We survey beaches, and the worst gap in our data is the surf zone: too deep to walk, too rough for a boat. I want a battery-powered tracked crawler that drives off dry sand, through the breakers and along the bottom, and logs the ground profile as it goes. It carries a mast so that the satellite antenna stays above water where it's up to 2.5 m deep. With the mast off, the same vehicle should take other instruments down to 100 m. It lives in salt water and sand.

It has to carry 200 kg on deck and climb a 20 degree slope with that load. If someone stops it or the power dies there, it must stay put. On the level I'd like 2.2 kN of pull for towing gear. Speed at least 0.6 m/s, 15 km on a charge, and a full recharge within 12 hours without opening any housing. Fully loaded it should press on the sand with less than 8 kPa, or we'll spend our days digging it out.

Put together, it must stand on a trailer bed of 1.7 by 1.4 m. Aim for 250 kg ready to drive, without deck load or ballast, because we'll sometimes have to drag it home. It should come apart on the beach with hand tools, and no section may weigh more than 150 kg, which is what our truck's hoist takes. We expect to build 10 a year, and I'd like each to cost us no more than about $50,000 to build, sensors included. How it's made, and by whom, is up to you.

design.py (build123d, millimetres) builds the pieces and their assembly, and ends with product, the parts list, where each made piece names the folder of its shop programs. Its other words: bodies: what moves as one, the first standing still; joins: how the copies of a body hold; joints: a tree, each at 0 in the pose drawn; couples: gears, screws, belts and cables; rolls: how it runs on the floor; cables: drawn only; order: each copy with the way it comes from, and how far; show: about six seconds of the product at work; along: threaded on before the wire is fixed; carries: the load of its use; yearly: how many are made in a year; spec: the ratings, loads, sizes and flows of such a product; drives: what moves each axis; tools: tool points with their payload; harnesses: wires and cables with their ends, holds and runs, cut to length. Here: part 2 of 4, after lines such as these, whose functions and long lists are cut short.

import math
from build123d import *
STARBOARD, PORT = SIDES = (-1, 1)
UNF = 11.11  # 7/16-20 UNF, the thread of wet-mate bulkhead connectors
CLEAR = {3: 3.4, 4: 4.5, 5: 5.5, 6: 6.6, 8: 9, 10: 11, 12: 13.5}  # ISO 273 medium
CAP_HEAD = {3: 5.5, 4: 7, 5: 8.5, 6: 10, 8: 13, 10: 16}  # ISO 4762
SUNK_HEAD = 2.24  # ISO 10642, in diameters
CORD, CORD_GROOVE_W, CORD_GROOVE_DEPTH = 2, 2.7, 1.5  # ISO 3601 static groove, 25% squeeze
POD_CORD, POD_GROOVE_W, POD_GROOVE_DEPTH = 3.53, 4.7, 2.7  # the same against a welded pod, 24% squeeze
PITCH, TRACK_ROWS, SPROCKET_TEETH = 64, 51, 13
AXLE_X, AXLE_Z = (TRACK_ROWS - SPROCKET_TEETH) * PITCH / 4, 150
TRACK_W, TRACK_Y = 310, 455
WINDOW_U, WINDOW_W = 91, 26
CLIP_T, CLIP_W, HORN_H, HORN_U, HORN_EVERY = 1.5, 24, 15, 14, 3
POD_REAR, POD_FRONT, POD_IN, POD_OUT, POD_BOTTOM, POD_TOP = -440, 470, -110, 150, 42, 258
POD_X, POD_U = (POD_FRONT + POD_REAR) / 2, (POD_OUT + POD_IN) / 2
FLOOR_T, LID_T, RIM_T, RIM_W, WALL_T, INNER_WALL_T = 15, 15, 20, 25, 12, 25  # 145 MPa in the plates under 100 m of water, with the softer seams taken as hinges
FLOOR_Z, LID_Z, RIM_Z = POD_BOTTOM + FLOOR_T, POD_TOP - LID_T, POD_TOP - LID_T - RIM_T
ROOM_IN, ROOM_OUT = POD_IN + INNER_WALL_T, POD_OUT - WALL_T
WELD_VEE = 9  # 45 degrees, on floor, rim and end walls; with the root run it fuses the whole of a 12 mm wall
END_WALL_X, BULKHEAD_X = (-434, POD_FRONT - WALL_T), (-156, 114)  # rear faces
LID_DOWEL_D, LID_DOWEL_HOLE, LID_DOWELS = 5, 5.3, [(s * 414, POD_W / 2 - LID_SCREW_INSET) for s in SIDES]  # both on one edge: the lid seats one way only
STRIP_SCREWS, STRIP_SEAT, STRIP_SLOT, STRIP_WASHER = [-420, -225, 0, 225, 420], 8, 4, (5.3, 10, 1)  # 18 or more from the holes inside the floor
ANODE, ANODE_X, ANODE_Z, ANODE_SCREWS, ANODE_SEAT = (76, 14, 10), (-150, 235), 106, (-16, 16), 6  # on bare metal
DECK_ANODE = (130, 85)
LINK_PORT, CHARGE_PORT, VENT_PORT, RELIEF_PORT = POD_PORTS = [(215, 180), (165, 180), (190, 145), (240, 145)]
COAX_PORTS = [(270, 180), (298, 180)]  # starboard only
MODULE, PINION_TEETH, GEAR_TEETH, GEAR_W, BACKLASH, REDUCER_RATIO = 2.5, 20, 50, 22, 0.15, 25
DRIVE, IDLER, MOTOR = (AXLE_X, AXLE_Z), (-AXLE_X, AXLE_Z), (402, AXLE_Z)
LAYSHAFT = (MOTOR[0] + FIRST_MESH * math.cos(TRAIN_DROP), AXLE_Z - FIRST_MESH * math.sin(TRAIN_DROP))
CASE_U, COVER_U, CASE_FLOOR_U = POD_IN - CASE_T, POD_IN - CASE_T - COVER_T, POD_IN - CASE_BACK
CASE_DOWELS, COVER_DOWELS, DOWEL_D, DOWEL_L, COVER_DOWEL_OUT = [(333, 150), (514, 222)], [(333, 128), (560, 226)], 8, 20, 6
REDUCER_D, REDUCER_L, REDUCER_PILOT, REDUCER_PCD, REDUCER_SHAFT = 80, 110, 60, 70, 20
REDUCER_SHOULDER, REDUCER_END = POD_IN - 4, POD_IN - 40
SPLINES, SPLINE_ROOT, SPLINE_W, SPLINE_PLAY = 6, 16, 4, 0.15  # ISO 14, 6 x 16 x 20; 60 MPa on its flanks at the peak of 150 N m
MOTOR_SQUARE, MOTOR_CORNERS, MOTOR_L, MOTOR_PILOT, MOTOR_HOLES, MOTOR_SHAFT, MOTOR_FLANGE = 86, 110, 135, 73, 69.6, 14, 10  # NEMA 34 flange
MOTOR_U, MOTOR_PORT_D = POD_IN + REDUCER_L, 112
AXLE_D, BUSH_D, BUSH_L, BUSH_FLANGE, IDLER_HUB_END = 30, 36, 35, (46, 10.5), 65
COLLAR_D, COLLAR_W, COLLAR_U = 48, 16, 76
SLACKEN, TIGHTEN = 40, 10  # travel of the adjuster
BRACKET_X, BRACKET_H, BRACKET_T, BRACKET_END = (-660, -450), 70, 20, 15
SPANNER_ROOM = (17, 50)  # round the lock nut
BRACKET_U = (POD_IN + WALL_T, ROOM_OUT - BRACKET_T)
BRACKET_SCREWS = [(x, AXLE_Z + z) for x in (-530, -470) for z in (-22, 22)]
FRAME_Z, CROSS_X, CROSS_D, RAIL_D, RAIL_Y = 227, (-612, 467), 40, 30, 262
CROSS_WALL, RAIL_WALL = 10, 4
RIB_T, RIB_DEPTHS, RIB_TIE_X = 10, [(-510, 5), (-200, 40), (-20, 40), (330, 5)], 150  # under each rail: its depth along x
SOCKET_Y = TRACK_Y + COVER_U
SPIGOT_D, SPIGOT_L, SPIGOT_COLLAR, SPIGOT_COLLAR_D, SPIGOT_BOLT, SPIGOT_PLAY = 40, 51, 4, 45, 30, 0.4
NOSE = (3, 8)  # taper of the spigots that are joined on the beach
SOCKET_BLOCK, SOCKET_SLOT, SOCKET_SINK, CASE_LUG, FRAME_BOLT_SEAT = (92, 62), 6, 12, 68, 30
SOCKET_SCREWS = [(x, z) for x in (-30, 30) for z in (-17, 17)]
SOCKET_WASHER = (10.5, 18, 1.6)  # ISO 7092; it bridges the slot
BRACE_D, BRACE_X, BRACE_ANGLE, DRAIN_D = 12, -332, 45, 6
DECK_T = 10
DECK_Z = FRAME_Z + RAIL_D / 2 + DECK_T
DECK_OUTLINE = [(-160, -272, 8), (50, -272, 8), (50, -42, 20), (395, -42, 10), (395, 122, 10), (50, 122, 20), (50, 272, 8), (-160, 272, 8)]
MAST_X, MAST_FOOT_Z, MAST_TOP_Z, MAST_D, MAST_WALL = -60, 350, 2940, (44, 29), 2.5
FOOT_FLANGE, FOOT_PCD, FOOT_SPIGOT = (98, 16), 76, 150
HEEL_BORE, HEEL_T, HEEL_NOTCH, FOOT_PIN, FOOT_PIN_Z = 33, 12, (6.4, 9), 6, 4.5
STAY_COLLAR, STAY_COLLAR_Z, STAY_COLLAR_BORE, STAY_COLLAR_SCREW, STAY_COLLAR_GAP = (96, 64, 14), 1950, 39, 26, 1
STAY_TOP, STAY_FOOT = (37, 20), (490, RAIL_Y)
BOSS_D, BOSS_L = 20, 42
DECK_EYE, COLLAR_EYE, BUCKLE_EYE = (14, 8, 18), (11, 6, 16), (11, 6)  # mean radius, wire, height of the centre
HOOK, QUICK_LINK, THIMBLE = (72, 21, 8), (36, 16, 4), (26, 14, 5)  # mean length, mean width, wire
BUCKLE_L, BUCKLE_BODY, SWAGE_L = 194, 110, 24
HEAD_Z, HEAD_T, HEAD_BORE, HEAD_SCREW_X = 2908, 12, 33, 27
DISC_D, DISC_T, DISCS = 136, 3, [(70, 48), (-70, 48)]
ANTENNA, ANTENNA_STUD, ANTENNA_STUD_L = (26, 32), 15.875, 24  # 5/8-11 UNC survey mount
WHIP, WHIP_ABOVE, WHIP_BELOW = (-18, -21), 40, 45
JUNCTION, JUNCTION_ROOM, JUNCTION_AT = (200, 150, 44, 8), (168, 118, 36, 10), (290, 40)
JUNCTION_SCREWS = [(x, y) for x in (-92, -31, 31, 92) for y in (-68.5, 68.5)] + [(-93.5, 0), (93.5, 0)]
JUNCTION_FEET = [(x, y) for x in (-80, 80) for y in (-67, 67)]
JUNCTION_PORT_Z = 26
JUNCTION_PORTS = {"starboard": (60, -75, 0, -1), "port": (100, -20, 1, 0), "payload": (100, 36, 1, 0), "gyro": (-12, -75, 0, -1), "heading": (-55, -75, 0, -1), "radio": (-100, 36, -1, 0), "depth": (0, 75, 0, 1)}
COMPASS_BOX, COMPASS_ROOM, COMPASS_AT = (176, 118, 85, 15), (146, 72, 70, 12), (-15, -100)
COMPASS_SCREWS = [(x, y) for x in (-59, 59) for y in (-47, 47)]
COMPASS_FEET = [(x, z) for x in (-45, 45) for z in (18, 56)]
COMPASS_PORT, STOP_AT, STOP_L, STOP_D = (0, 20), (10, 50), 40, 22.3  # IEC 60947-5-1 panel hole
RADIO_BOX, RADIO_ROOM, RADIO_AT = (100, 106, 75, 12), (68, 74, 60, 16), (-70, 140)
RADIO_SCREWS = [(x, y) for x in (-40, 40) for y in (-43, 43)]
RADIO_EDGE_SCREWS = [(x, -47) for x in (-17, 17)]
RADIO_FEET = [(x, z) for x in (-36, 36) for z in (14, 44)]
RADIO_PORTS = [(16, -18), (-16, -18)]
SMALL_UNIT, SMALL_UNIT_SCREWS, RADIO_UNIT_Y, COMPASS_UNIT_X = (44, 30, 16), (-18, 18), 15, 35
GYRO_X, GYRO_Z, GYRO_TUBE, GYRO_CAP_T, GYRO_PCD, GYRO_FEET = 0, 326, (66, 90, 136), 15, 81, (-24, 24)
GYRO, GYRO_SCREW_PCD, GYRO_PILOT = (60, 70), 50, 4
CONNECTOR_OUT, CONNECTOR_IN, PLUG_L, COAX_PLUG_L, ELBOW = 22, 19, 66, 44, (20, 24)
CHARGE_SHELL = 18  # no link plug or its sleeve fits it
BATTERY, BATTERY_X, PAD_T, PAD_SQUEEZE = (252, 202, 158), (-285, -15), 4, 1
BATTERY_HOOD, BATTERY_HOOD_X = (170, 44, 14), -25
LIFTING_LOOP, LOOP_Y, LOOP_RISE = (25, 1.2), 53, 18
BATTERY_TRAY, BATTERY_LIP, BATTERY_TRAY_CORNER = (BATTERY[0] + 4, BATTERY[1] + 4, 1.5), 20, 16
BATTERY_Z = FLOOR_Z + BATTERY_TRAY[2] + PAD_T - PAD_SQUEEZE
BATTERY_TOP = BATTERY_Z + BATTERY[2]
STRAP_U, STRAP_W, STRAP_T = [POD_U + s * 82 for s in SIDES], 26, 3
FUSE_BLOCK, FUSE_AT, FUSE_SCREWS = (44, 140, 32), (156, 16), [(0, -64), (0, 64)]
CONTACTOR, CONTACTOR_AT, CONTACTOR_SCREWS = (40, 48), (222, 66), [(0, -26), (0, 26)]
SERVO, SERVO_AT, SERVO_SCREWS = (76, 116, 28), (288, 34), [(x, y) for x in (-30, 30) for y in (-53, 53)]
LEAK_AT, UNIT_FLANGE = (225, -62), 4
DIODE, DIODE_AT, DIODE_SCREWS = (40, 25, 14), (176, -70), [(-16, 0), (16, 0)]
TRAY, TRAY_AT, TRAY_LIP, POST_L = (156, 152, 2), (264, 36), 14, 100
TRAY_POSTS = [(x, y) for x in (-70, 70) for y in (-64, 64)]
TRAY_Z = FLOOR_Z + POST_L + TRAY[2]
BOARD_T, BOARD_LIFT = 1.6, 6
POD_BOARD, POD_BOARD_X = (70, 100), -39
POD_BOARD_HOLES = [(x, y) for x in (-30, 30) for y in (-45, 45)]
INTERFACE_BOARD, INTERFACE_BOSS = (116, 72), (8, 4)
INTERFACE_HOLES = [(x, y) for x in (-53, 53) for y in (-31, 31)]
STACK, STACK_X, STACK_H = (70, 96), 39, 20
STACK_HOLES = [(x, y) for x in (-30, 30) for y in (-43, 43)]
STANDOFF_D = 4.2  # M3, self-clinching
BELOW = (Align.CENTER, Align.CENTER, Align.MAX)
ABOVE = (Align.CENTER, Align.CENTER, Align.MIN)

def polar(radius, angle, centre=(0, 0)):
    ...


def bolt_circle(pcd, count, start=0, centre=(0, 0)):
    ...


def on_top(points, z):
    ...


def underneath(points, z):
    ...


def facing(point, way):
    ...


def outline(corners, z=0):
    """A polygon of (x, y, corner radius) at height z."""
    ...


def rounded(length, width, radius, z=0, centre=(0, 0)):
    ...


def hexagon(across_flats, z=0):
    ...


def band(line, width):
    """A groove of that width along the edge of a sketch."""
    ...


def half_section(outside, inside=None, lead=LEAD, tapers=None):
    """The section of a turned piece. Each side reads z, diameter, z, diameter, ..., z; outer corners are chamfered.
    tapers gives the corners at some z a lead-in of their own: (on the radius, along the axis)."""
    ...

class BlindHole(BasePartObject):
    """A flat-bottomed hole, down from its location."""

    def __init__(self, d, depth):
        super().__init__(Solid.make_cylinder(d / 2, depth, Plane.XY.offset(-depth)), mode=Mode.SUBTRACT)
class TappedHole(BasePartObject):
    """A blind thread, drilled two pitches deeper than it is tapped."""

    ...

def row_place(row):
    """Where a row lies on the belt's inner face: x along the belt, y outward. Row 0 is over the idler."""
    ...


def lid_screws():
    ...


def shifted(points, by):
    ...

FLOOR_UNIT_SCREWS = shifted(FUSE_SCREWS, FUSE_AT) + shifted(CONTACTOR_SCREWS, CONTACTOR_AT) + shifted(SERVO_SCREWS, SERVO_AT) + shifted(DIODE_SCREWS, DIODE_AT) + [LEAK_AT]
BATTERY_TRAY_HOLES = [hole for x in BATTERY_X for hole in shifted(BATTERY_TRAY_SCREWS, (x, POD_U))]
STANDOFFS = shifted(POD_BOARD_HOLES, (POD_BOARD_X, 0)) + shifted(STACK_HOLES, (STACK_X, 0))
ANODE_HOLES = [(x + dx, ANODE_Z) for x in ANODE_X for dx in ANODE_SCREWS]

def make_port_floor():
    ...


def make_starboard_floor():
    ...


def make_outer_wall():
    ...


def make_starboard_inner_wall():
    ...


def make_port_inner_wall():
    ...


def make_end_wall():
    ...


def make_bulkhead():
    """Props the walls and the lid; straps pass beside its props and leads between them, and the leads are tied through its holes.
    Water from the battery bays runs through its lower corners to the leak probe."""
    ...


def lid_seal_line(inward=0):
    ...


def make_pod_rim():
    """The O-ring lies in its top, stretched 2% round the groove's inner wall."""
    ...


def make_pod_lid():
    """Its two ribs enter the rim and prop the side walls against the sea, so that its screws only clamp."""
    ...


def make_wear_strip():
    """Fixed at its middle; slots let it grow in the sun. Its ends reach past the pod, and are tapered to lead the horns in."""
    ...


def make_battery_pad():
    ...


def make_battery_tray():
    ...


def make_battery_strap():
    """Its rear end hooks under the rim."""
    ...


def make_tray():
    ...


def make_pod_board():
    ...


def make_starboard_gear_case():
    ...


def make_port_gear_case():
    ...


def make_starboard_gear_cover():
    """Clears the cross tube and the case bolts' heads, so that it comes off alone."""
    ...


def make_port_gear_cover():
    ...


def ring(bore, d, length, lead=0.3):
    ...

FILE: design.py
def make_idler_axle():
    with BuildPart() as axle:
        revolve(half_section((BRACKET_U[0] + 0.5, AXLE_D - 0.1, ROOM_OUT - 0.5), lead=1), Axis.Z)
        with Locations([facing((0, 0, u + BRACKET_T / 2), (1, 0, 0)) for u in BRACKET_U]):
            Hole(10 / 2)
    return axle.part


def make_axle_collar():
    with BuildPart() as collar:
        revolve(half_section((0, COLLAR_D, COLLAR_W), (0, AXLE_D, COLLAR_W)), Axis.Z)
        with Locations(facing((-COLLAR_D / 2, 0, COLLAR_W / 2), (-1, 0, 0))):
            BlindHole(8, COLLAR_D / 2)
    return collar.part


def make_idler_bracket():
    """The jack screw bears on its end and draws the axle back along the slot; the nut then locks the screw to that end."""
    rear, front = BRACKET_X
    slot_rear, slot_front, half = rear + BRACKET_END, SLACKEN - AXLE_X + AXLE_D / 2, AXLE_D / 2 + 0.05
    with BuildPart() as bracket:
        extrude(rounded(front - rear, BRACKET_H, 12, centre=((rear + front) / 2, 0)), BRACKET_T)
        extrude(rounded(slot_front - slot_rear, 2 * half, 5.5, centre=((slot_front + slot_rear) / 2, 0)), BRACKET_T, mode=Mode.SUBTRACT)
        extrude(rounded(*SPANNER_ROOM, 5.5, centre=(slot_rear + SPANNER_ROOM[0] / 2, 0)), BRACKET_T, mode=Mode.SUBTRACT)
        with Locations(shifted(BRACKET_SCREWS, (0, -AXLE_Z))):
            Hole(8 / 2)
        with Locations(facing((rear, 0, BRACKET_T / 2), (-1, 0, 0))):
            BlindHole(CLEAR[10], BRACKET_END)
    return bracket.part


# Centre frame. Its tubes flood through their drain holes. Its weld beads are not drawn


def make_frame_socket():
    """Its slots take up the welded frame's error in length; it is set to its frame once, and its screws then stay tight."""
    depth = POD_IN - COVER_U
    with BuildPart() as socket:
        extrude(rounded(*SOCKET_BLOCK, 8), -depth)
        Hole(SPIGOT_D / 2)
        for d, deep in ((CLEAR[10], depth), (SOCKET_WASHER[1] + 1, SOCKET_SINK)):
            with BuildSketch():
                with Locations(SOCKET_SCREWS):
                    SlotCenterToCenter(SOCKET_SLOT, d)
            extrude(amount=-deep, mode=Mode.SUBTRACT)
        with Locations(facing((0, 0, -SPIGOT_BOLT), (1, 0, 0))):
            Hole(8 / 2)
        with Locations(facing((SOCKET_BLOCK[0] / 2, 0, -SPIGOT_BOLT), (1, 0, 0))):
            BlindHole(CLEAR[8], SOCKET_BLOCK[0] / 2)
            BlindHole(14, SOCKET_BLOCK[0] / 2 - FRAME_BOLT_SEAT)
    return socket.part


CROSS_L = 2 * (SOCKET_Y - SPIGOT_COLLAR - WELD_VEE)
RAIL_L, RAIL_X = CROSS_X[1] - CROSS_X[0], sum(CROSS_X) / 2
RAIL_DRAINS = [s * (RAIL_L / 2 - 90) for s in SIDES]
BRACE_SPAN = RAIL_Y - RAIL_D
BRACE_L = BRACE_SPAN / math.sin(math.radians(BRACE_ANGLE))


def make_cross_tube():
    with BuildPart() as tube:
        with BuildSketch(Plane.YZ):
            Circle(CROSS_D / 2)
            Circle(CROSS_D / 2 - CROSS_WALL, mode=Mode.SUBTRACT)
        extrude(amount=CROSS_L / 2, both=True)
        with Locations([(s * RAIL_Y / 2, 0) for s in SIDES]):
            BlindHole(DRAIN_D, CROSS_D)
    return tube.part


def make_spine_tube():
    with BuildPart() as tube:
        with BuildSketch(Plane.YZ):
            Circle(RAIL_D / 2)
            Circle(RAIL_D / 2 - RAIL_WALL, mode=Mode.SUBTRACT)
        extrude(amount=RAIL_L / 2, both=True)
        with Locations([facing((s * RAIL_L / 2, 0, 0), (0, 1, 0)) for s in SIDES]):
            Hole(CROSS_D / 2)
        with Locations([(x, 0) for x in RAIL_DRAINS]):
            BlindHole(DRAIN_D, RAIL_D)
    return tube.part


def make_side_tube():
    with BuildPart() as tube:
        add(make_spine_tube())
        with Locations([(MAST_X + s * STAY_FOOT[0] - RAIL_X, 0) for s in SIDES]):
            Hole(BOSS_D / 2)
    return tube.part


def make_rail_rib():
    """Deepest under the mast; the antenna leads are tied through its hole."""
    (rear, _), *_, (front, _) = RIB_DEPTHS
    with BuildPart() as rib:
        extrude(outline([(front, 0, 0), (rear, 0, 0), *[(x, -depth, 3) for x, depth in RIB_DEPTHS]]), RIB_T)
        with Locations((RIB_TIE_X, -12)):
            Hole(8 / 2)
    return rib.part


def make_frame_brace():
    # Its ends are sawn flat, not coped to the tubes, and the weld fills the wedges
    with BuildPart() as brace:
        with BuildSketch(Plane.YZ):
            Circle(BRACE_D / 2)
        extrude(amount=BRACE_L / 2 + BRACE_D, both=True)
        for s in SIDES:
            split(bisect_by=Plane((s * BRACE_L / 2, 0, 0), z_dir=(*polar(-s, 90 - BRACE_ANGLE), 0)))
    return brace.part


def make_frame_spigot():
    """The cone behind its collar is the vee for a weld through the whole of the tube's wall; its plug backs the root."""
    root = -SPIGOT_COLLAR - WELD_VEE
    steps = (root - 20, CROSS_D - 2 * CROSS_WALL - 0.3, root, SPIGOT_COLLAR_D, 0, SPIGOT_D - SPIGOT_PLAY, SPIGOT_L)
    with BuildPart() as spigot:
        revolve(half_section(steps, tapers={root: ((SPIGOT_COLLAR_D - CROSS_D) / 2 + WELD_VEE, WELD_VEE), SPIGOT_L: NOSE}), Axis.Z)
        with Locations(facing((0, 0, SPIGOT_BOLT), (1, 0, 0))):
            Hole(8.5 / 2)
    return spigot.part


def make_eye_boss():
    with BuildPart() as boss:
        revolve(half_section((-BOSS_L / 2, BOSS_D - 0.2, BOSS_L / 2)), Axis.Z)
        with Locations((0, 0, BOSS_L / 2)):
            TappedHole(8, 16)
    return boss.part


JUNCTION_PLACE = Pos(*JUNCTION_AT, DECK_Z)
COMPASS_PLACE = Plane((*COMPASS_AT, DECK_Z + COMPASS_BOX[1] / 2), (1, 0, 0), (0, -1, 0)).location
RADIO_PLACE = Plane((*RADIO_AT, DECK_Z + RADIO_BOX[1] / 2), (0, -1, 0), (-1, 0, 0)).location
GYRO_CAP_PLACES = [Plane((GYRO_X + GYRO_CAP_T, 0, GYRO_Z), (0, 1, 0), (1, 0, 0)).location, Plane((GYRO_X + GYRO_CAP_T + GYRO_TUBE[2], 0, GYRO_Z), (0, -1, 0), (-1, 0, 0)).location]
DECK_HOLES = (shifted(JUNCTION_FEET, JUNCTION_AT) + [(COMPASS_AT[0] + x, COMPASS_AT[1] - z) for x, z in COMPASS_FEET] + [(RADIO_AT[0] - z, RADIO_AT[1] - x) for x, z in RADIO_FEET]
              + [(GYRO_X + GYRO_CAP_T / 2 + x, y) for x in (0, GYRO_CAP_T + GYRO_TUBE[2]) for y in GYRO_FEET])
FOOT_HOLES = bolt_circle(FOOT_PCD, 4, 45, (MAST_X, 0))
DECK_ANODE_HOLES = shifted([(x, 0) for x in ANODE_SCREWS], DECK_ANODE)


def make_deck_plate():
    with BuildPart() as deck:
        extrude(outline(DECK_OUTLINE), DECK_T)
        extrude(rounded(120, 60, 15, centre=(JUNCTION_AT[0], JUNCTION_AT[1] + 20)), DECK_T, mode=Mode.SUBTRACT)
        for s in SIDES:
            extrude(rounded(120, 24, 11, centre=(MAST_X, s * 224)), DECK_T, mode=Mode.SUBTRACT)
        with Locations(DECK_HOLES):
            Hole(CLEAR[5] / 2)
        with Locations(FOOT_HOLES):
            Hole(CLEAR[8] / 2)
        with Locations(DECK_ANODE_HOLES):
            Hole(5 / 2)
    return deck.part


# Mast


def mast_d(z):
    return MAST_D[0] + (MAST_D[1] - MAST_D[0]) * (z - MAST_FOOT_Z) / (MAST_TOP_Z - MAST_FOOT_Z)


FOOT_SEAT, FOOT_D = MAST_FOOT_Z - HEEL_T - DECK_Z, MAST_D[0] + 1
FOOT_PIN_SEAT = facing((-MAST_D[0] / 2, 0, FOOT_SEAT + FOOT_PIN_Z), (-1, 0, 0))


def make_mast_foot():
    (flange_d, flange_t), tip = FOOT_FLANGE, FOOT_SEAT + FOOT_SPIGOT
    with BuildPart() as foot:
        revolve(half_section((0, flange_d, flange_t, FOOT_D, FOOT_SEAT, HEEL_BORE - 0.25, tip), tapers={tip: NOSE}), Axis.Z)
        with Locations(bolt_circle(FOOT_PCD, 4, 45)):
            Hole(8 / 2)
        with Locations(FOOT_PIN_SEAT):
            BlindHole(FOOT_PIN, DOWEL_L + 1)
    return foot.part


def make_heel_liner():
    """Bonded into the spar: it keeps the carbon off the foot, and its notch goes over the foot's pin, so that the mast seats one way only."""
    top = FOOT_SPIGOT - HEEL_T
    with BuildPart() as liner:
        revolve(half_section((-HEEL_T, FOOT_D, 0, MAST_D[0] - 2 * MAST_WALL - 0.2, top), (-HEEL_T, HEEL_BORE, top)), Axis.Z)
        with Locations((-FOOT_D / 2, 0, -HEEL_T)):
            Box(FOOT_D / 2, *HEEL_NOTCH, align=ABOVE, mode=Mode.SUBTRACT)
    return liner.part


def make_collar_liner():
    """Bonded to the spar: its flange takes the stays' pull, and it keeps the carbon off the aluminium."""
    with BuildPart() as liner:
        revolve(half_section((-8, STAY_COLLAR_BORE + 4, 0, STAY_COLLAR_BORE, STAY_COLLAR[2]), (-8, round(mast_d(STAY_COLLAR_Z - 8) + 0.1, 1), STAY_COLLAR[2]), 0.3), Axis.Z)
    return liner.part


def make_stay_collar():
    """One of two like halves."""
    length, width, t = STAY_COLLAR
    joint = STAY_COLLAR_GAP / 2
    with BuildPart() as half:
        extrude(outline([(-length / 2, joint, 0), (length / 2, joint, 0), (length / 2, width / 2, 10), (-length / 2, width / 2, 10)]), t)
        Hole(STAY_COLLAR_BORE / 2)
        with Locations([(s * STAY_TOP[0], STAY_TOP[1]) for s in SIDES]):
            Hole(CLEAR[6] / 2)
        with Locations(facing((STAY_COLLAR_SCREW, width / 2, t / 2), (0, 1, 0))):
            CounterBoreHole(CLEAR[5] / 2, 4.5, 12)
        with Locations(facing((-STAY_COLLAR_SCREW, joint, t / 2), (0, -1, 0))):
            TappedHole(5, 12)
    return half.part


def make_head_liner():
    return ring(round(mast_d(HEAD_Z) + 0.1, 1), HEAD_BORE, HEAD_T)


def make_masthead_bracket():
    (x, y), lug = DISCS[0], HEAD_SCREW_X + 7
    arm = [(lug, 10, 6), (x + 22, y - 6, 14), (x + 4, y + 22, 14)]
    with BuildPart() as bracket:
        extrude(outline([(-27, -31, 9), (8, -26, 12), (17, -12, 3.5), (lug, -12, 2), *arm, (0, 22, 30), (-x - 4, y + 22, 14), (-x - 22, y - 6, 14), (-27, 5, 8)]), HEAD_T)
        Hole(HEAD_BORE / 2)
        with Locations(DISCS):
            Hole(16.5 / 2)
        with Locations(WHIP):
            Hole(10 / 2)
        with Locations((lug / 2 + 1, 0)):
            Box(lug, 3, HEAD_T, align=ABOVE, mode=Mode.SUBTRACT)
        with Locations(facing((HEAD_SCREW_X, -12, HEAD_T / 2), (0, -1, 0))):
            BlindHole(CLEAR[5], 12)
            TappedHole(5, 27)
    return bracket.part


def make_ground_plane():
    with BuildPart() as disc:
        Cylinder(DISC_D / 2, DISC_T, align=ABOVE)
        Hole(16.5 / 2)
    return disc.part


def make_mast_cap():
    with BuildPart() as cap:
        revolve(half_section((-15, MAST_D[1] - 2 * MAST_WALL - 0.2, 0, MAST_D[1], 10), lead=1), Axis.Z)
    return cap.part


# Deck housings. Each opens toward its +z.


def box_seal_line(room, z=0):
    length, width, _, radius = room
    return rounded(length + 8, width + 8, radius + 4, z)


def box_outline(size, corner):
    with BuildSketch() as sketch:
        Rectangle(*size[:2])
        chamfer(sketch.vertices(), corner)
    return sketch.sketch


def box_body(size, room, corner, screws, screw):
    depth = size[2]
    with BuildPart() as body:
        extrude(box_outline(size, corner), depth)
        extrude(rounded(room[0], room[1], room[3], depth), -room[2], mode=Mode.SUBTRACT)
        extrude(band(box_seal_line(room, depth), CORD_GROOVE_W), CORD_GROOVE_DEPTH, dir=(0, 0, -1), mode=Mode.SUBTRACT)
        with Locations(on_top(screws, depth)):
            TappedHole(screw, 2.5 * screw)
    return body.part


JUNCTION_SEATS = {name: facing((x, y, JUNCTION_PORT_Z), (dx, dy, 0)) for name, (x, y, dx, dy) in JUNCTION_PORTS.items()}
JUNCTION_FLOOR, COMPASS_FLOOR, RADIO_FLOOR = JUNCTION[2] - JUNCTION_ROOM[2], COMPASS_BOX[2] - COMPASS_ROOM[2], RADIO_BOX[2] - RADIO_ROOM[2]
STOP_SEAT = Plane((-COMPASS_BOX[0] / 2, *STOP_AT), (0, 0, 1), (-1, 0, 0)).location
STOP_WALL = (COMPASS_BOX[0] - COMPASS_ROOM[0]) / 2


def make_junction_box():
    boss_d, boss_h = INTERFACE_BOSS
    with BuildPart() as box:
        add(box_body(JUNCTION, JUNCTION_ROOM, 3, JUNCTION_SCREWS, 4))
        with Locations(on_top(INTERFACE_HOLES, JUNCTION_FLOOR)):
            Cylinder(boss_d / 2, boss_h, align=ABOVE)
        with Locations(on_top(INTERFACE_HOLES, JUNCTION_FLOOR + boss_h)):
            TappedHole(3, 6)
        with Locations(list(JUNCTION_SEATS.values())):
            BlindHole(UNF, 17)
        with Locations(underneath(JUNCTION_FEET, 0)):
            TappedHole(5, 12)
    return box.part


def make_junction_lid():
    with BuildPart() as lid:
        extrude(box_outline(JUNCTION, 3), JUNCTION[3])
        with Locations(on_top(JUNCTION_SCREWS, JUNCTION[3])):
            CounterSinkHole(CLEAR[4] / 2, 4 * SUNK_HEAD / 2, counter_sink_angle=90)
    return lid.part


def make_compass_box():
    with BuildPart() as box:
        add(box_body(COMPASS_BOX, COMPASS_ROOM, 10, COMPASS_SCREWS, 5))
        with Locations(STOP_SEAT):
            BlindHole(STOP_D, STOP_WALL + 5)
        with Locations([(COMPASS_UNIT_X + x, 0, COMPASS_FLOOR) for x in SMALL_UNIT_SCREWS]):
            TappedHole(3, 7)
        with Locations([facing((x, -COMPASS_BOX[1] / 2, z), (0, -1, 0)) for x, z in COMPASS_FEET]):
            TappedHole(5, 12)
    return box.part


def make_compass_lid():
    with BuildPart() as lid:
        extrude(box_outline(COMPASS_BOX, 10), COMPASS_BOX[3])
        with Locations(on_top(COMPASS_SCREWS, COMPASS_BOX[3])):
            CounterBoreHole(CLEAR[5] / 2, 5, COMPASS_BOX[3] - 9)
        with Locations(COMPASS_PORT):
            Hole(UNF / 2)
    return lid.part


def make_radio_box():
    with BuildPart() as box:
        add(box_body(RADIO_BOX, RADIO_ROOM, 3, RADIO_SCREWS, 5))
        with Locations(on_top(RADIO_EDGE_SCREWS, RADIO_BOX[2])):
            TappedHole(3, 9)
        with Locations(underneath(RADIO_PORTS, 0)):
            BlindHole(UNF, RADIO_FLOOR)
        with Locations([(x, RADIO_UNIT_Y, RADIO_FLOOR) for x in SMALL_UNIT_SCREWS]):
            TappedHole(3, 7)
        with Locations([facing((x, -RADIO_BOX[1] / 2, z), (0, -1, 0)) for x, z in RADIO_FEET]):
            TappedHole(5, 12)
    return box.part


def make_radio_lid():
    with BuildPart() as lid:
        extrude(box_outline(RADIO_BOX, 3), RADIO_BOX[3])
        with Locations(on_top(RADIO_SCREWS, RADIO_BOX[3])):
            CounterBoreHole(CLEAR[5] / 2, 5, RADIO_BOX[3] - 9)
        with Locations(on_top(RADIO_EDGE_SCREWS, RADIO_BOX[3])):
            CounterBoreHole(CLEAR[3] / 2, 3.25, RADIO_BOX[3] - 9)
    return lid.part


def make_gyro_tube():
    bore, d, length = GYRO_TUBE
    with BuildPart() as tube:
        revolve(half_section((0, d, length), (0, bore, length)), Axis.Z)
        with Locations(on_top(bolt_circle(GYRO_PCD, 4, 45), length) + underneath(bolt_circle(GYRO_PCD, 4, 45), 0)):
            TappedHole(4, 11)
    return tube.part


GYRO_RING_D = GYRO_TUBE[0] + 5


def gyro_cap():
    """An end cap with a foot; its pilot enters the tube toward +z."""
    height = GYRO_Z - DECK_Z
    with BuildPart() as cap:
        with BuildSketch() as shape:
            Circle(GYRO_TUBE[1] / 2 + 1)
            Rectangle(62, height, align=(Align.CENTER, Align.MAX))
            fillet(shape.vertices().filter_by_position(Axis.Y, 1 - height, -1), 10)
        extrude(amount=-GYRO_CAP_T)
        Cylinder(GYRO_TUBE[0] / 2 - 0.05, GYRO_PILOT, align=ABOVE)
        with BuildSketch():
            Circle((GYRO_RING_D + CORD_GROOVE_W) / 2)
            Circle((GYRO_RING_D - CORD_GROOVE_W) / 2, mode=Mode.SUBTRACT)
        extrude(amount=-CORD_GROOVE_DEPTH, mode=Mode.SUBTRACT)
        with Locations(bolt_circle(GYRO_PCD, 4, 45)):
            Hole(CLEAR[4] / 2)
        with Locations([facing((x, -height, -GYRO_CAP_T / 2), (0, -1, 0)) for x in GYRO_FEET]):
            TappedHole(5, 12)
    return cap.part


def make_gyro_rear_cap():
    with BuildPart() as cap:
        add(gyro_cap())
        with Locations(on_top(bolt_circle(GYRO_SCREW_PCD, 3, 90), GYRO_PILOT)):
            TappedHole(3, 7)
    return cap.part


def make_gyro_front_cap():
    with BuildPart() as cap:
        add(gyro_cap())
        Hole(UNF / 2)
    return cap.part


# Bought: fasteners, bearings and seals


def make_cap_screw(size, length):
    with BuildPart() as screw:
        revolve(half_section((-length, size, 0, CAP_HEAD[size], size), lead=size / 15), Axis.Z)
        extrude(hexagon({3: 2.5, 4: 3, 5: 4, 6: 5, 8: 6, 10: 8}[size], size), -0.55 * size, mode=Mode.SUBTRACT)
    return screw.part


def make_sunk_screw(size, length):
    with BuildPart() as screw:
        Cylinder(size / 2, length, align=BELOW)
        Cone(size / 2, size * SUNK_HEAD / 2, size * (SUNK_HEAD - 1) / 2, align=BELOW)
        extrude(hexagon({4: 2.5, 6: 4, 8: 5}[size]), -0.4 * size, mode=Mode.SUBTRACT)
    return screw.part


def make_button_screw(size, length):
    with BuildPart() as screw:
        Cylinder(size / 2, length, align=BELOW)
        Cylinder(0.875 * size, 0.55 * size, align=ABOVE)
        fillet(screw.edges().sort_by(Axis.Z)[-1], 0.45 * size)
        extrude(hexagon(0.625 * size, 0.55 * size), -0.35 * size, mode=Mode.SUBTRACT)
    return screw.part


def make_hex_bolt(size, length, across_flats, head, flange=0):
    with BuildPart() as bolt:
        Cylinder(size / 2, length, align=BELOW)
        extrude(hexagon(across_flats), head)
        if flange:
            Cylinder(flange / 2, 2, align=ABOVE)
    return bolt.part


def make_set_screw():
    with BuildPart() as screw:
        Cylinder(4, 10, align=BELOW)
        extrude(hexagon(4), -4, mode=Mode.SUBTRACT)
    return screw.part


def make_nut(size, across_flats, height, insert=0):
    with BuildPart() as nut:
        extrude(hexagon(across_flats), height)
        Cylinder(0.44 * across_flats, height + insert, align=ABOVE)
        Hole(size / 2)
    return nut.part


def make_dowel(d, length):
    with BuildPart() as dowel:
        revolve(half_section((0, d, length)), Axis.Z)
    return dowel.part


def make_grease_nipple():
    with BuildPart() as nipple:
        revolve(half_section((-5.5, 6, 3, 4.9, 6, 6.5, 10.5), tapers={10.5: (1.6, 2.6)}), Axis.Z)
        extrude(hexagon(7), 3)
    return nipple.part


def make_tray_post():
    with BuildPart() as post:
        extrude(hexagon(7), POST_L)
        Cylinder(2, 8, align=BELOW)
        with Locations((0, 0, POST_L)):
            BlindHole(4, 12)
    return post.part


def ball_row(bore, d, width, play=0):
    """The balls as one ring, which runs in the inner ring's groove."""
    return Pos(0, 0, width / 2) * Solid.make_torus((bore + d) / 4, 0.14 * (d - bore) + play)


def make_inner_ring(bore, d, width):
    with BuildPart() as inner:
        revolve(half_section((0, bore + 0.32 * (d - bore), width), (0, bore, width), 0.3), Axis.Z)
        add(ball_row(bore, d, width, 0.03), mode=Mode.SUBTRACT)
    return inner.part


def make_outer_ring(bore, d, width):
    """With its balls and its two seals, which lie below the ring's faces."""
    race, shoulder = bore + 0.32 * (d - bore) + 0.1, d - 0.28 * (d - bore)
    with BuildPart() as outer:
        revolve(half_section((0, d, width), (0, shoulder, 0.8, race, width - 0.8, shoulder, width), 0.3), Axis.Z)
        add(ball_row(bore, d, width))
    return outer.part


def make_o_ring(mean_d, cord=CORD):
    with BuildPart() as o_ring:
        Torus(mean_d / 2, cord / 2)
    return o_ring.part


def make_cord_ring(line, cord=CORD):
    """A round cord along the edge of a sketch."""
    path = line.face().outer_wire()
    with BuildPart() as cord_ring:
        with BuildSketch(Plane(path @ 0, z_dir=path % 0)):
            Circle(cord / 2)
        sweep(path=path)
    return cord_ring.part

# Bought: motor and reducer

MOTOR_SCREWS = [(a * MOTOR_HOLES / 2, b * MOTOR_HOLES / 2) for a in SIDES for b in SIDES]
REDUCER_SPLIT = MOTOR_U - 45


def motor_square(z):
    with BuildSketch(Plane.XY.offset(z)) as sketch:
        Rectangle(MOTOR_SQUARE, MOTOR_SQUARE)
        Circle(MOTOR_CORNERS / 2, mode=Mode.INTERSECT)
    return sketch.sketch


def make_reducer_case():
    with BuildPart() as case:
        revolve(half_section((POD_IN - 3, REDUCER_PILOT - 0.03, POD_IN, REDUCER_D, MOTOR_U - 1)), Axis.Z)
        extrude(motor_square(MOTOR_U), -20)
        revolve(half_section((POD_IN - 3, 25.1, POD_IN + 14.9, 56.1, REDUCER_SPLIT + 10.1, 30.1, MOTOR_U - 3, MOTOR_PILOT, MOTOR_U), lead=0), Axis.Z, mode=Mode.SUBTRACT)
        with Locations(underneath(bolt_circle(REDUCER_PCD, 4, 45), POD_IN)):
            BlindHole(6, 12)
        with Locations(on_top(MOTOR_SCREWS, MOTOR_U)):
            BlindHole(5, 12)
    return case.part


def make_reducer_output():
    with BuildPart() as output:
        revolve(half_section((REDUCER_END, REDUCER_SHAFT - SPLINE_PLAY, REDUCER_SHOULDER, 25, POD_IN + 15, 56, REDUCER_SPLIT - 0.1), lead=0.3, tapers={REDUCER_END: (1, 1)}), Axis.Z)
        with BuildSketch(Plane.XY.offset(REDUCER_END)):
            Circle(REDUCER_SHAFT)
            Circle((SPLINE_ROOT - SPLINE_PLAY) / 2, mode=Mode.SUBTRACT)
            with PolarLocations(SPLINE_ROOT / 2, SPLINES):
                Rectangle(2 * SPLINE_W, SPLINE_W - SPLINE_PLAY, mode=Mode.SUBTRACT)
        extrude(amount=REDUCER_SHOULDER - REDUCER_END, mode=Mode.SUBTRACT)
    return output.part


def make_reducer_input():
    with BuildPart() as sun:
        revolve(half_section((REDUCER_SPLIT, 56, REDUCER_SPLIT + 10, 30, MOTOR_U - 4)), Axis.Z)
        with Locations((0, 0, MOTOR_U - 4)):
            BlindHole(MOTOR_SHAFT, 28)
        with Locations((MOTOR_SHAFT / 2, 0, MOTOR_U - 4)):
            Box(4.6, 5, 28, align=BELOW, mode=Mode.SUBTRACT)
    return sun.part


def make_motor_case():
    with BuildPart() as case:
        extrude(motor_square(MOTOR_U), MOTOR_L)
        with Locations((0, 0, MOTOR_U)):
            Cylinder(MOTOR_PILOT / 2 - 0.02, 2, align=BELOW)
        with Locations(on_top(MOTOR_SCREWS, MOTOR_U + MOTOR_L)):
            CounterBoreHole(CLEAR[5] / 2, 9.5, MOTOR_L - MOTOR_FLANGE)
        revolve(half_section((MOTOR_U - 2, MOTOR_SHAFT + 0.1, MOTOR_U + 14.9, 45, MOTOR_U + 95.1), lead=0), Axis.Z, mode=Mode.SUBTRACT)
    return case.part


def make_motor_rotor():
    with BuildPart() as rotor:
        revolve(half_section((MOTOR_U - 30, MOTOR_SHAFT, MOTOR_U + 15, 44, MOTOR_U + 95)), Axis.Z)
        with Locations((MOTOR_SHAFT / 2, 0, MOTOR_U - 18)):
            Box(4, 5, 20)
    return rotor.part


# Bought: electrics

MOUTH_SIZE = {"ferrule": (5.6, 5.6, 10), "XT90": (19.8, 9, 11), "JST XH 2": (7.5, 6, 6), "JST XH 7": (20, 6, 6), "JST XH 8": (22.5, 6, 6), "JST PH 4": (10, 4.7, 5), "JST PH 5": (12, 4.7, 5), "Micro-Fit 2x2": (7.1, 7.1, 7), "SMA": (6.4, 6.4, 5)}


def mouth(by, at, out=(0, 0, 1), row=(0, 1, 0), ways=1, pitch=7):
    """A socket, or a row of terminals, of a bought unit."""
    return by, Plane(at, row, out).location, ways, pitch


def stack_mouth(by, x, side):
    return mouth(by, (x, side * STACK[1] / 2, STACK_H / 2), (0, side, 0), (1, 0, 0))


MOUTHS = {
    "Fuse block": {**{name: mouth("ferrule", (x, y, FUSE_BLOCK[2]), ways=2) for name, x, y in (("charge", -11, -9), ("charge return", -11, 9), ("board", 11, 0))},
                   **{("battery", s): mouth("XT90", (-11, s * 38, FUSE_BLOCK[2])) for s in SIDES},
                   **{(name, s): mouth("ferrule", (11, s * y, FUSE_BLOCK[2])) for name, y in (("plus", 50), ("minus", 25)) for s in SIDES}},
    "Charge diode": {name: mouth("ferrule", (x, 0, DIODE[2]), ways=2) for name, x in (("anode", -6), ("cathode", 6))},
    "Contactor": {"in": mouth("ferrule", (-11, 0, CONTACTOR[1])), "out": mouth("ferrule", (11, 0, CONTACTOR[1]))},
    "Servo drive": {"minus": mouth("ferrule", (-31, 0, SERVO[2])), "plus": mouth("ferrule", (-21, 0, SERVO[2])), "bus": mouth("JST XH 7", (-6, 0, SERVO[2])),
                    "encoder": mouth("JST XH 8", (8, 0, SERVO[2])), "phases": mouth("ferrule", (24, 0, SERVO[2]), ways=3, pitch=10),
                    "brake": mouth("JST XH 2", (24, 30, SERVO[2])), "precharge": mouth("ferrule", (-31, -32, SERVO[2]))},
    "Satellite receiver": {"data": stack_mouth("Micro-Fit 2x2", -20, PORT), "antenna": stack_mouth("SMA", 0, PORT), "jumper": stack_mouth("JST PH 4", 0, STARBOARD)},
    "Correction radio": {"antenna": stack_mouth("SMA", 18, PORT), "jumper": stack_mouth("JST PH 4", 0, STARBOARD)},
    "Computer": {"data": stack_mouth("Micro-Fit 2x2", -20, STARBOARD)},
    "Heading unit": {"data": mouth("JST PH 4", (0, 0, SMALL_UNIT[2]))},
    "Shore radio": {"data": mouth("JST PH 5", (7, 0, SMALL_UNIT[2])), "antenna": mouth("SMA", (-7, 0, SMALL_UNIT[2]))},
    "Gyro": {"data": mouth("JST PH 4", (0, 0, GYRO[1]))},
}


def with_mouths(name, case):
    with BuildPart() as unit:
        add(case)
        for by, place, ways, pitch in MOUTHS[name].values():
            with Locations(place), GridLocations(pitch, 0, ways, 1):
                Box(*MOUTH_SIZE[by], align=BELOW, mode=Mode.SUBTRACT)
            if by == "XT90":
                with Locations(place), GridLocations(11, 0, 2, 1):
                    Cylinder(4.5 / 2, MOUTH_SIZE[by][2], align=BELOW)
    return unit.part


def make_battery():
    """Built to the bay's size: sixteen 40 Ah pouch cells take 6.4 of its 8.1 litres; its board and terminal fuse lie in the hood."""
    length, width, height = BATTERY
    with BuildPart() as battery:
        extrude(rounded(length, width, 10), height)
        with BuildSketch(*[Plane.XZ.offset(s * LOOP_Y) for s in SIDES]):
            Rectangle(2 * length, 2 * height)
            with Locations((0, LIFTING_LOOP[1])):
                RectangleRounded(length - 2 * LIFTING_LOOP[1], 2 * height, 4, align=(Align.CENTER, Align.MIN), mode=Mode.SUBTRACT)
        extrude(amount=LIFTING_LOOP[0] / 2 + 0.5, both=True, mode=Mode.SUBTRACT)
        extrude(rounded(*BATTERY_HOOD[:2], 4, height, (BATTERY_HOOD_X, 0)), BATTERY_HOOD[2])
    return battery.part


def make_lifting_loop():
    """Webbing in a groove round the battery; drawn up by a hand, it stands 55 clear of the top."""
    (width, t), length, height = LIFTING_LOOP, BATTERY[0], BATTERY[2] + LOOP_RISE
    with BuildPart() as loop:
        with BuildSketch(Plane.XZ):
            with Locations((0, height / 2)):
                RectangleRounded(length, height, 4 + t)
                RectangleRounded(length - 2 * t, height - 2 * t, 4, mode=Mode.SUBTRACT)
        extrude(amount=width / 2, both=True)
    return loop.part


def make_flanged_unit(size, screws, screw=4):
    """A cased unit whose base plate stands out at two ends."""
    length, width, height = size
    with BuildPart() as unit:
        extrude(rounded(length, width, 3), UNIT_FLANGE)
        extrude(rounded(length, width - 22, 3) if width > length else rounded(length - 16, width, 3), height)
        with Locations(screws):
            Hole(CLEAR[screw] / 2)
    return unit.part


def make_small_unit():
    return make_flanged_unit(SMALL_UNIT, [(x, 0) for x in SMALL_UNIT_SCREWS], 3)


def make_contactor():
    d, height = CONTACTOR
    with BuildPart() as contactor:
        extrude(rounded(16, 64, 6), UNIT_FLANGE)
        Cylinder(d / 2, height, align=ABOVE)
        with Locations(CONTACTOR_SCREWS):
            Hole(CLEAR[4] / 2)
    return contactor.part


def make_leak_probe():
    with BuildPart() as probe:
        extrude(rounded(36, 12, 2), UNIT_FLANGE)
        Hole(CLEAR[4] / 2)
    return probe.part


def make_stack_unit(height):
    with BuildPart() as unit:
        extrude(rounded(*STACK, 4), height)
        with Locations(STACK_HOLES):
            Hole(CLEAR[3] / 2)
    return unit.part


def make_gyro():
    d, height = GYRO
    with BuildPart() as gyro:
        Cylinder(d / 2, height, align=ABOVE)
        with Locations(on_top(bolt_circle(GYRO_SCREW_PCD, 3, 90), height)):
            CounterBoreHole(CLEAR[3] / 2, 6, height - UNIT_FLANGE)
    return gyro.part


def make_port_fitting(d, length, thread=CONNECTOR_IN):
    """A bulkhead connector, sensor or plug with its O-ring under the hexagon."""
    with BuildPart() as fitting:
        revolve(half_section((-thread, UNF, 1, d, length)), Axis.Z)
        extrude(hexagon(19), 7)
    return fitting.part


def make_relief_valve():
    """Gas lifts its poppet and leaves by the side holes; the sea presses it shut. Poppet and spring are not drawn"""
    with BuildPart() as valve:
        add(make_port_fitting(17, 24))
        with Locations(underneath([(0, 0)], -CONNECTOR_IN)):
            BlindHole(6, CONNECTOR_IN + 7)
        with Locations([facing((x, y, 12), (x, y, 0)) for x, y in bolt_circle(17, 4, 45)]):
            BlindHole(4, 4)
    return valve.part


def make_charge_blank():
    with BuildPart() as blank:
        revolve(half_section((10, 26, 40), lead=1), Axis.Z)
        Cylinder(CHARGE_SHELL / 2, CONNECTOR_OUT, align=ABOVE, mode=Mode.SUBTRACT)
        with Locations(on_top(bolt_circle(28, 10), 40)):
            BlindHole(4, 18)
    return blank.part


def make_locking_sleeve():
    with BuildPart() as sleeve:
        revolve(half_section((10, 24, 48), (10, 15.5, 44, 12.2, 48), 1), Axis.Z)
        with Locations(on_top(bolt_circle(26, 10), 48)):
            BlindHole(4, 26)
    return sleeve.part


def make_cable_plug():
    with BuildPart() as plug:
        revolve(half_section((CONNECTOR_OUT, 15.3, 44, 12, PLUG_L)), Axis.Z)
    return plug.part


def make_elbow_plug():
    height, reach = ELBOW
    with BuildPart() as plug:
        revolve(half_section((10, 24, 31), lead=2), Axis.Z)
        with Locations(facing((0, 0, height), (0, 1, 0))):
            Cylinder(8, reach, align=ABOVE)
        Cylinder(15.5 / 2, CONNECTOR_OUT, align=ABOVE, mode=Mode.SUBTRACT)
    return plug.part


def make_coax_plug():
    with BuildPart() as plug:
        revolve(half_section((10, 17, 28, 9, COAX_PLUG_L)), Axis.Z)
        Cylinder(6, CONNECTOR_OUT, align=ABOVE, mode=Mode.SUBTRACT)
    return plug.part


def make_stop_switch():
    with BuildPart() as switch:
        extrude(rounded(48, 48, 5), 6)
        Cylinder(11, STOP_L, align=BELOW)
        Cylinder(15, 12, align=ABOVE)
        extrude(rounded(8, 34, 3), 22)
    return switch.part


def make_anode():
    with BuildPart() as anode:
        extrude(rounded(*ANODE[:2], 6), ANODE[2])
        with Locations([(x, 0, ANODE[2]) for x in ANODE_SCREWS]):
            CounterBoreHole(CLEAR[5] / 2, 4.75, ANODE[2] - ANODE_SEAT)
    return anode.part


def make_antenna():
    d, height = ANTENNA
    with BuildPart() as antenna:
        revolve(half_section((-ANTENNA_STUD_L, ANTENNA_STUD, 0, d, height), lead=0), Axis.Z)
        fillet(antenna.edges().sort_by(Axis.Z)[-1], 4)
    return antenna.part


def make_whip_antenna():
    with BuildPart() as whip:
        revolve(half_section((-WHIP_BELOW, 8, -HEAD_T, 10, 0, 13, WHIP_ABOVE)), Axis.Z)
    return whip.part


# Bought: spar and rigging


def make_spar():
    length = MAST_TOP_Z - MAST_FOOT_Z
    (foot, tip), wall = (d / 2 for d in MAST_D), MAST_WALL
    with BuildPart() as spar:
        with BuildSketch(Plane.XZ):
            Polygon((foot - wall, 0), (foot, 0), (tip, length), (tip - wall, length), (tip - wall, length - 20), (foot - wall, FOOT_SPIGOT + 10), align=None)
        revolve(axis=Axis.Z)
    return spar.part


def make_eye_bolt(eye, shank):
    radius, wire, height = eye
    with BuildPart() as bolt:
        revolve(half_section((-shank, wire, 0, 2.4 * wire, 0.6 * wire)), Axis.Z)
        with Locations(Pos(0, 0, height + 0.1) * Rot(90, 0, 0)):
            Torus(radius, wire / 2)
    return bolt.part


def link_line(length, width):
    """An oval that starts at the origin and runs along z."""
    with BuildSketch(Plane.YZ) as oval:
        with Locations((0, length / 2)):
            SlotOverall(length, width, rotation=90)
    return oval.sketch


def make_link(length, width, wire):
    """A hook or quick link, open on one side for its gate."""
    with BuildPart() as link:
        add(make_cord_ring(link_line(length, width), wire))
        with Locations((0, width / 2, length / 2)):
            Box(2 * wire, 2 * wire, length - width + 1, mode=Mode.SUBTRACT)
    return link.part


def make_gate(length, width, wire):
    with BuildPart() as gate:
        with Locations((0, width / 2, length / 2)):
            Cylinder(wire / 2, length - width + 1)
            Cylinder(wire * 0.75, length / 3)
    return gate.part


def make_stay_eye():
    length, width, wire = THIMBLE
    with BuildPart() as eye:
        add(make_cord_ring(link_line(length, width), wire))
        revolve(half_section((length - 1, 9, length + SWAGE_L), lead=1), Axis.Z)
    return eye.part


def make_turnbuckle():
    # Body, eyes and lock nuts are one solid, as set
    radius, wire = BUCKLE_EYE
    with BuildPart() as buckle:
        with Locations((0, 0, BUCKLE_L / 2)):
            Box(17, 11, BUCKLE_BODY)
            fillet(buckle.edges().filter_by(Axis.Z), 4)
            Box(9, 11, BUCKLE_BODY - 24, mode=Mode.SUBTRACT)
        for z in ((BUCKLE_L - BUCKLE_BODY) / 2 - 5, (BUCKLE_L + BUCKLE_BODY) / 2):
            extrude(hexagon(13, z), 5)
        with Locations(Location(), Pos(0, 0, BUCKLE_L) * Rot(180, 0, 0)):
            Torus(radius, wire / 2, rotation=(90, 0, 0))
            with Locations((0, 0, radius + 0.5)):
                Cylinder(4, 65, align=ABOVE)
    return buckle.part


# Places


def unit_point(side, x, u, z):
    return x, side * (TRACK_Y + u), z


def outboard(side, centre=(0, 0), u=0, turn=0):
    """z points outboard from (x, z) in a track unit; turn is measured from +x toward the top."""
    return Plane(unit_point(side, centre[0], u, centre[1]), (1, 0, 0), (0, side, 0)).location * Rot(0, 0, -side * turn)


def inboard(side, centre, u):
    return outboard(side, centre, u) * Rot(0, 180, 0)


def upright(side, u, t=0):
    """A side plate that is the same in both units, from u to u + t."""
    return Plane((0, side * (TRACK_Y + u + t / 2) + t / 2, 0), (1, 0, 0), (0, -1, 0)).location


def across(side, x):
    return Plane((x + WALL_T * (1 - side) / 2, side * TRACK_Y, 0), (0, side, 0), (side, 0, 0)).location


def level(side, point, z):
    return Pos(unit_point(side, *point, z))


def meshed(turn, centre, teeth, other, other_teeth):
    """The turn of a gear that meshes with one turned so far."""
    way = math.degrees(math.atan2(other[1] - centre[1], other[0] - centre[0]))
    return way + 180 + 180 / other_teeth + (way - turn) * teeth / other_teeth


LAY_TURN = meshed(0, DRIVE, GEAR_TEETH, LAYSHAFT, GEAR_TEETH)
PINION_TURN = meshed(LAY_TURN, LAYSHAFT, GEAR_TEETH, MOTOR, PINION_TEETH)
FLIP, QUARTER = Rot(180, 0, 0), Rot(0, 0, 90)
CORD_SINK = CORD_GROOVE_DEPTH / 2
LIDS = [level(s, (POD_X, POD_U), LID_Z) * Rot(0, 0, 90 - 90 * s) for s in SIDES]
END_WALLS = [Plane(unit_point(s, x + WALL_T * (1 - fore) / 2, (ROOM_IN + ROOM_OUT) / 2, (FLOOR_Z + RIM_Z) / 2), (0, 1, 0), (fore, 0, 0)).location for s in SIDES for fore, x in zip(SIDES, END_WALL_X)]
STRIPS = [level(s, (POD_X, row * WINDOW_U), z) * turn for s in SIDES for z, turn in ((POD_BOTTOM, FLIP), (POD_TOP, Location())) for row in SIDES]
TRAYS = [level(s, TRAY_AT, TRAY_Z - TRAY[2]) for s in SIDES]
BOARD_Z = TRAY[2] + BOARD_LIFT
JACKS = [Plane(unit_point(s, BRACKET_X[0], u + BRACKET_T / 2, AXLE_Z), (0, 0, 1), (-1, 0, 0)).location for s in SIDES for u in BRACKET_U]
SOCKETS = [outboard(s, (CROSS_X[0], FRAME_Z), COVER_U) * FLIP for s in SIDES]
TRACKS = [Pos(0, 0, AXLE_Z) * upright(s, 0) for s in SIDES]
COLLAR_HALVES = [Pos(MAST_X, 0, STAY_COLLAR_Z) * Rot(0, 0, turn) for turn in (0, 180)]
HEAD = Pos(MAST_X, 0, HEAD_Z)
COMPASS_LID = COMPASS_PLACE * Pos(0, 0, COMPASS_BOX[2])
RADIO_LID = RADIO_PLACE * Pos(0, 0, RADIO_BOX[2])
COMPASS_UNIT = COMPASS_PLACE * Pos(COMPASS_UNIT_X, 0, COMPASS_FLOOR)
RADIO_UNIT = RADIO_PLACE * Pos(0, RADIO_UNIT_Y, RADIO_FLOOR)
GYRO_UNIT = GYRO_CAP_PLACES[0] * Pos(0, 0, GYRO_PILOT)
INTERFACE = JUNCTION_PLACE * Pos(0, 0, JUNCTION_FLOOR + INTERFACE_BOSS[1])

# The wet-mate connectors, in the order of their copies: five with red sleeves, five with black ones, and the elbow.
CONNECTORS = {
    "starboard pod": inboard(STARBOARD, LINK_PORT, POD_IN), "port pod": inboard(PORT, LINK_PORT, POD_IN),
    **{name: JUNCTION_PLACE * seat for name, seat in JUNCTION_SEATS.items() if name != "depth"},
    "gyro housing": GYRO_CAP_PLACES[1] * Pos(0, 0, -GYRO_CAP_T) * FLIP,
    "radio box": RADIO_PLACE * Pos(RADIO_PORTS[0]) * FLIP,
    "compass box": COMPASS_LID * Pos(*COMPASS_PORT, COMPASS_BOX[3]),
}
CONNECTOR_SEATS, RED_SLEEVES = list(CONNECTORS.values()), 5
COAX_SEATS = [inboard(STARBOARD, port, POD_IN) for port in COAX_PORTS] + [RADIO_PLACE * Pos(RADIO_PORTS[1]) * FLIP]


def clip_places(horn):
    return [track * row_place(k) * Rot(0, 90 - 90 * row, 0) * Pos(0, 0, WINDOW_U) for track in TRACKS for k in range(TRACK_ROWS) for row in SIDES if (k % HORN_EVERY == 0) == horn]


def stay_places(fore, side):
    """The fittings of one stay, each bearing on the next."""
    foot = Vector(MAST_X + fore * STAY_FOOT[0], side * STAY_FOOT[1], FRAME_Z + BOSS_L / 2)
    top = Vector(MAST_X + fore * STAY_TOP[0], side * STAY_TOP[1], STAY_COLLAR_Z)
    low, high = foot + (0, 0, DECK_EYE[2]), top - (0, 0, COLLAR_EYE[2])
    way = (high - low).normalized()
    flat = Vector(way.X, way.Y, 0).normalized()
    square = flat.cross(Vector(0, 0, 1)).cross(way)
    up, down = Plane(low, square, way).location, Plane(high, square, -way).location
    hook = DECK_EYE[0] - (DECK_EYE[1] + HOOK[2]) / 2
    buckle = hook + HOOK[0] - (HOOK[2] + BUCKLE_EYE[1]) / 2 + BUCKLE_EYE[0]
    lower_eye = buckle + BUCKLE_L + BUCKLE_EYE[0] - (BUCKLE_EYE[1] + THIMBLE[2]) / 2
    link = COLLAR_EYE[0] - (COLLAR_EYE[1] + QUICK_LINK[2]) / 2
    upper_eye = link + QUICK_LINK[0] - (QUICK_LINK[2] + THIMBLE[2]) / 2
    return {"deck eye": Plane(foot, flat, (0, 0, 1)).location, "hook": up * Pos(0, 0, hook), "buckle": up * Pos(0, 0, buckle), "lower eye": up * Pos(0, 0, lower_eye),
            "collar eye": Plane(top, flat, (0, 0, -1)).location, "link": down * Pos(0, 0, link), "upper eye": down * Pos(0, 0, upper_eye) * QUARTER}


STAYS = [stay_places(fore, side) for fore in SIDES for side in SIDES]

if __name__ == "__main__":

    def copies(piece, places):
        return [place * piece for place in places]

    def both(piece, centre, *us, turn=0):
        """Copies on one axis of each track unit."""
        return copies(piece, [outboard(s, centre, u, turn) for s in SIDES for u in us or (0,)])

    def from_outboard(piece, points, u):
        return copies(piece, [outboard(s, p, u) for s in SIDES for p in points])

    def from_inboard(piece, points, u):
        return copies(piece, [inboard(s, p, u) for s in SIDES for p in points])

    def back_to_back(piece, points, u):
        return copies(piece, [place(s, p, way * u) for s in SIDES for place, way in ((inboard, -1), (outboard, 1)) for p in points])

    def in_pods(piece, points, z):
        return copies(piece, [level(s, p, z) for s in SIDES for p in points])

    def pattern(piece, places, points, z):
        return copies(piece, [place * Pos(x, y, z) for place in places for x, y in points])

    assembly = Compound(children=[
        level(STARBOARD, (0, 0), POD_BOTTOM) * make_starboard_floor(),  # Starboard floor-1
        level(PORT, (0, 0), POD_BOTTOM) * make_port_floor(),  # Port floor-1
        outboard(STARBOARD, u=POD_IN) * make_starboard_inner_wall(),  # Starboard inner wall-1
        outboard(PORT, u=POD_IN) * make_port_inner_wall(),  # Port inner wall-1
        *copies(make_outer_wall(), [upright(s, ROOM_OUT, WALL_T) for s in SIDES]),  # Outer wall
        *copies(make_end_wall(), END_WALLS),  # End wall
        *copies(make_bulkhead(), [across(s, x) for s in SIDES for x in BULKHEAD_X]),  # Bulkhead
        *pattern(make_pod_rim(), LIDS, [(0, 0)], -RIM_T),  # Pod rim
        *pattern(make_dowel(LID_DOWEL_D, DOWEL_L), LIDS, LID_DOWELS, -DOWEL_L / 2),  # Lid dowel
        *copies(make_pod_lid(), LIDS),  # Pod lid
        *pattern(make_cord_ring(lid_seal_line((POD_GROOVE_W - POD_CORD) / 2), POD_CORD), LIDS, [(0, 0)], -POD_GROOVE_DEPTH / 2),  # Lid O-ring
        *pattern(make_sunk_screw(6, 25), LIDS, lid_screws(), LID_T),  # Lid screw
        *copies(make_wear_strip(), STRIPS),  # Wear strip
        *pattern(ring(*STRIP_WASHER, 0), STRIPS, [(x, 0) for x in STRIP_SCREWS], STRIP_SEAT),  # Strip washer
        *pattern(make_cap_screw(5, 16), STRIPS, [(x, 0) for x in STRIP_SCREWS], STRIP_SEAT + STRIP_WASHER[2]),  # Strip screw
        *copies(make_anode(), [inboard(s, (x, ANODE_Z), POD_IN) for s in SIDES for x in ANODE_X] + underneath([DECK_ANODE], DECK_Z - DECK_T)),  # Anode
        *copies(make_cap_screw(5, 16), [inboard(s, p, POD_IN - ANODE_SEAT) for s in SIDES for p in ANODE_HOLES] + underneath(DECK_ANODE_HOLES, DECK_Z - DECK_T - ANODE_SEAT)),  # Anode screw
        *from_inboard(make_port_fitting(14, 12, 12), [VENT_PORT], POD_IN),  # Vent plug
        *from_inboard(make_relief_valve(), [RELIEF_PORT], POD_IN),  # Relief valve
        *from_inboard(make_port_fitting(CHARGE_SHELL, CONNECTOR_OUT), [CHARGE_PORT], POD_IN),  # Charge connector
        *from_inboard(make_charge_blank(), [CHARGE_PORT], POD_IN),  # Charge blank
        *in_pods(make_battery_tray(), [(x, POD_U) for x in BATTERY_X], FLOOR_Z),  # Battery tray
        *in_pods(make_button_screw(4, 8), BATTERY_TRAY_HOLES, FLOOR_Z + BATTERY_TRAY[2]),  # Battery tray screw
        *in_pods(make_battery_pad(), [(x, POD_U) for x in BATTERY_X], FLOOR_Z + BATTERY_TRAY[2]),  # Battery pad
        *in_pods(make_battery(), [(x, POD_U) for x in BATTERY_X], BATTERY_Z),  # Battery
        *in_pods(make_lifting_loop(), [(x, POD_U + s * LOOP_Y) for x in BATTERY_X for s in SIDES], BATTERY_Z),  # Lifting loop
        *in_pods(make_battery_strap(), [(0, u) for u in STRAP_U], BATTERY_TOP),  # Battery strap
        *in_pods(make_cap_screw(5, 12), [(x + WALL_T / 2, u) for u in STRAP_U for x in BULKHEAD_X], BATTERY_TOP + STRAP_T),  # Strap screw
        *in_pods(with_mouths("Fuse block", make_flanged_unit(FUSE_BLOCK, FUSE_SCREWS)), [FUSE_AT], FLOOR_Z),  # Fuse block
        *in_pods(with_mouths("Contactor", make_contactor()), [CONTACTOR_AT], FLOOR_Z),  # Contactor
        *in_pods(with_mouths("Servo drive", make_flanged_unit(SERVO, SERVO_SCREWS)), [SERVO_AT], FLOOR_Z),  # Servo drive
        *in_pods(with_mouths("Charge diode", make_flanged_unit(DIODE, DIODE_SCREWS)), [DIODE_AT], FLOOR_Z),  # Charge diode
        *in_pods(make_leak_probe(), [LEAK_AT], FLOOR_Z),  # Leak probe
        *in_pods(make_cap_screw(4, 12), FLOOR_UNIT_SCREWS, FLOOR_Z + UNIT_FLANGE),  # Floor screw
        *pattern(make_tray_post(), TRAYS, TRAY_POSTS, -POST_L),  # Tray post
        *copies(make_tray(), TRAYS),  # Tray
        *pattern(make_cap_screw(4, 12), TRAYS, TRAY_POSTS, TRAY[2]),  # Tray screw
        *pattern(ring(3, STANDOFF_D, BOARD_Z, 0), TRAYS, STANDOFFS, 0),  # Standoff
        *pattern(make_pod_board(), TRAYS, [(POD_BOARD_X, 0)], BOARD_Z),  # Pod board
        *pattern(make_cap_screw(3, 6), TRAYS, shifted(POD_BOARD_HOLES, (POD_BOARD_X, 0)), BOARD_Z + BOARD_T),  # Pod board screw
        TRAYS[0] * Pos(STACK_X, 0, BOARD_Z) * with_mouths("Satellite receiver", make_stack_unit(STACK_H)),  # Satellite receiver-1
        TRAYS[0] * Pos(STACK_X, 0, BOARD_Z + STACK_H) * with_mouths("Correction radio", make_stack_unit(STACK_H)),  # Correction radio-1
        TRAYS[1] * Pos(STACK_X, 0, BOARD_Z) * with_mouths("Computer", make_stack_unit(2 * STACK_H)),  # Computer-1
        *pattern(make_cap_screw(3, 45), TRAYS, shifted(STACK_HOLES, (STACK_X, 0)), BOARD_Z + 2 * STACK_H),  # Stack screw
        outboard(STARBOARD) * make_starboard_gear_case(),  # Starboard gear case-1
        outboard(PORT) * make_port_gear_case(),  # Port gear case-1
        outboard(STARBOARD) * make_starboard_gear_cover(),  # Starboard gear cover-1
        outboard(PORT) * make_port_gear_cover(),  # Port gear cover-1
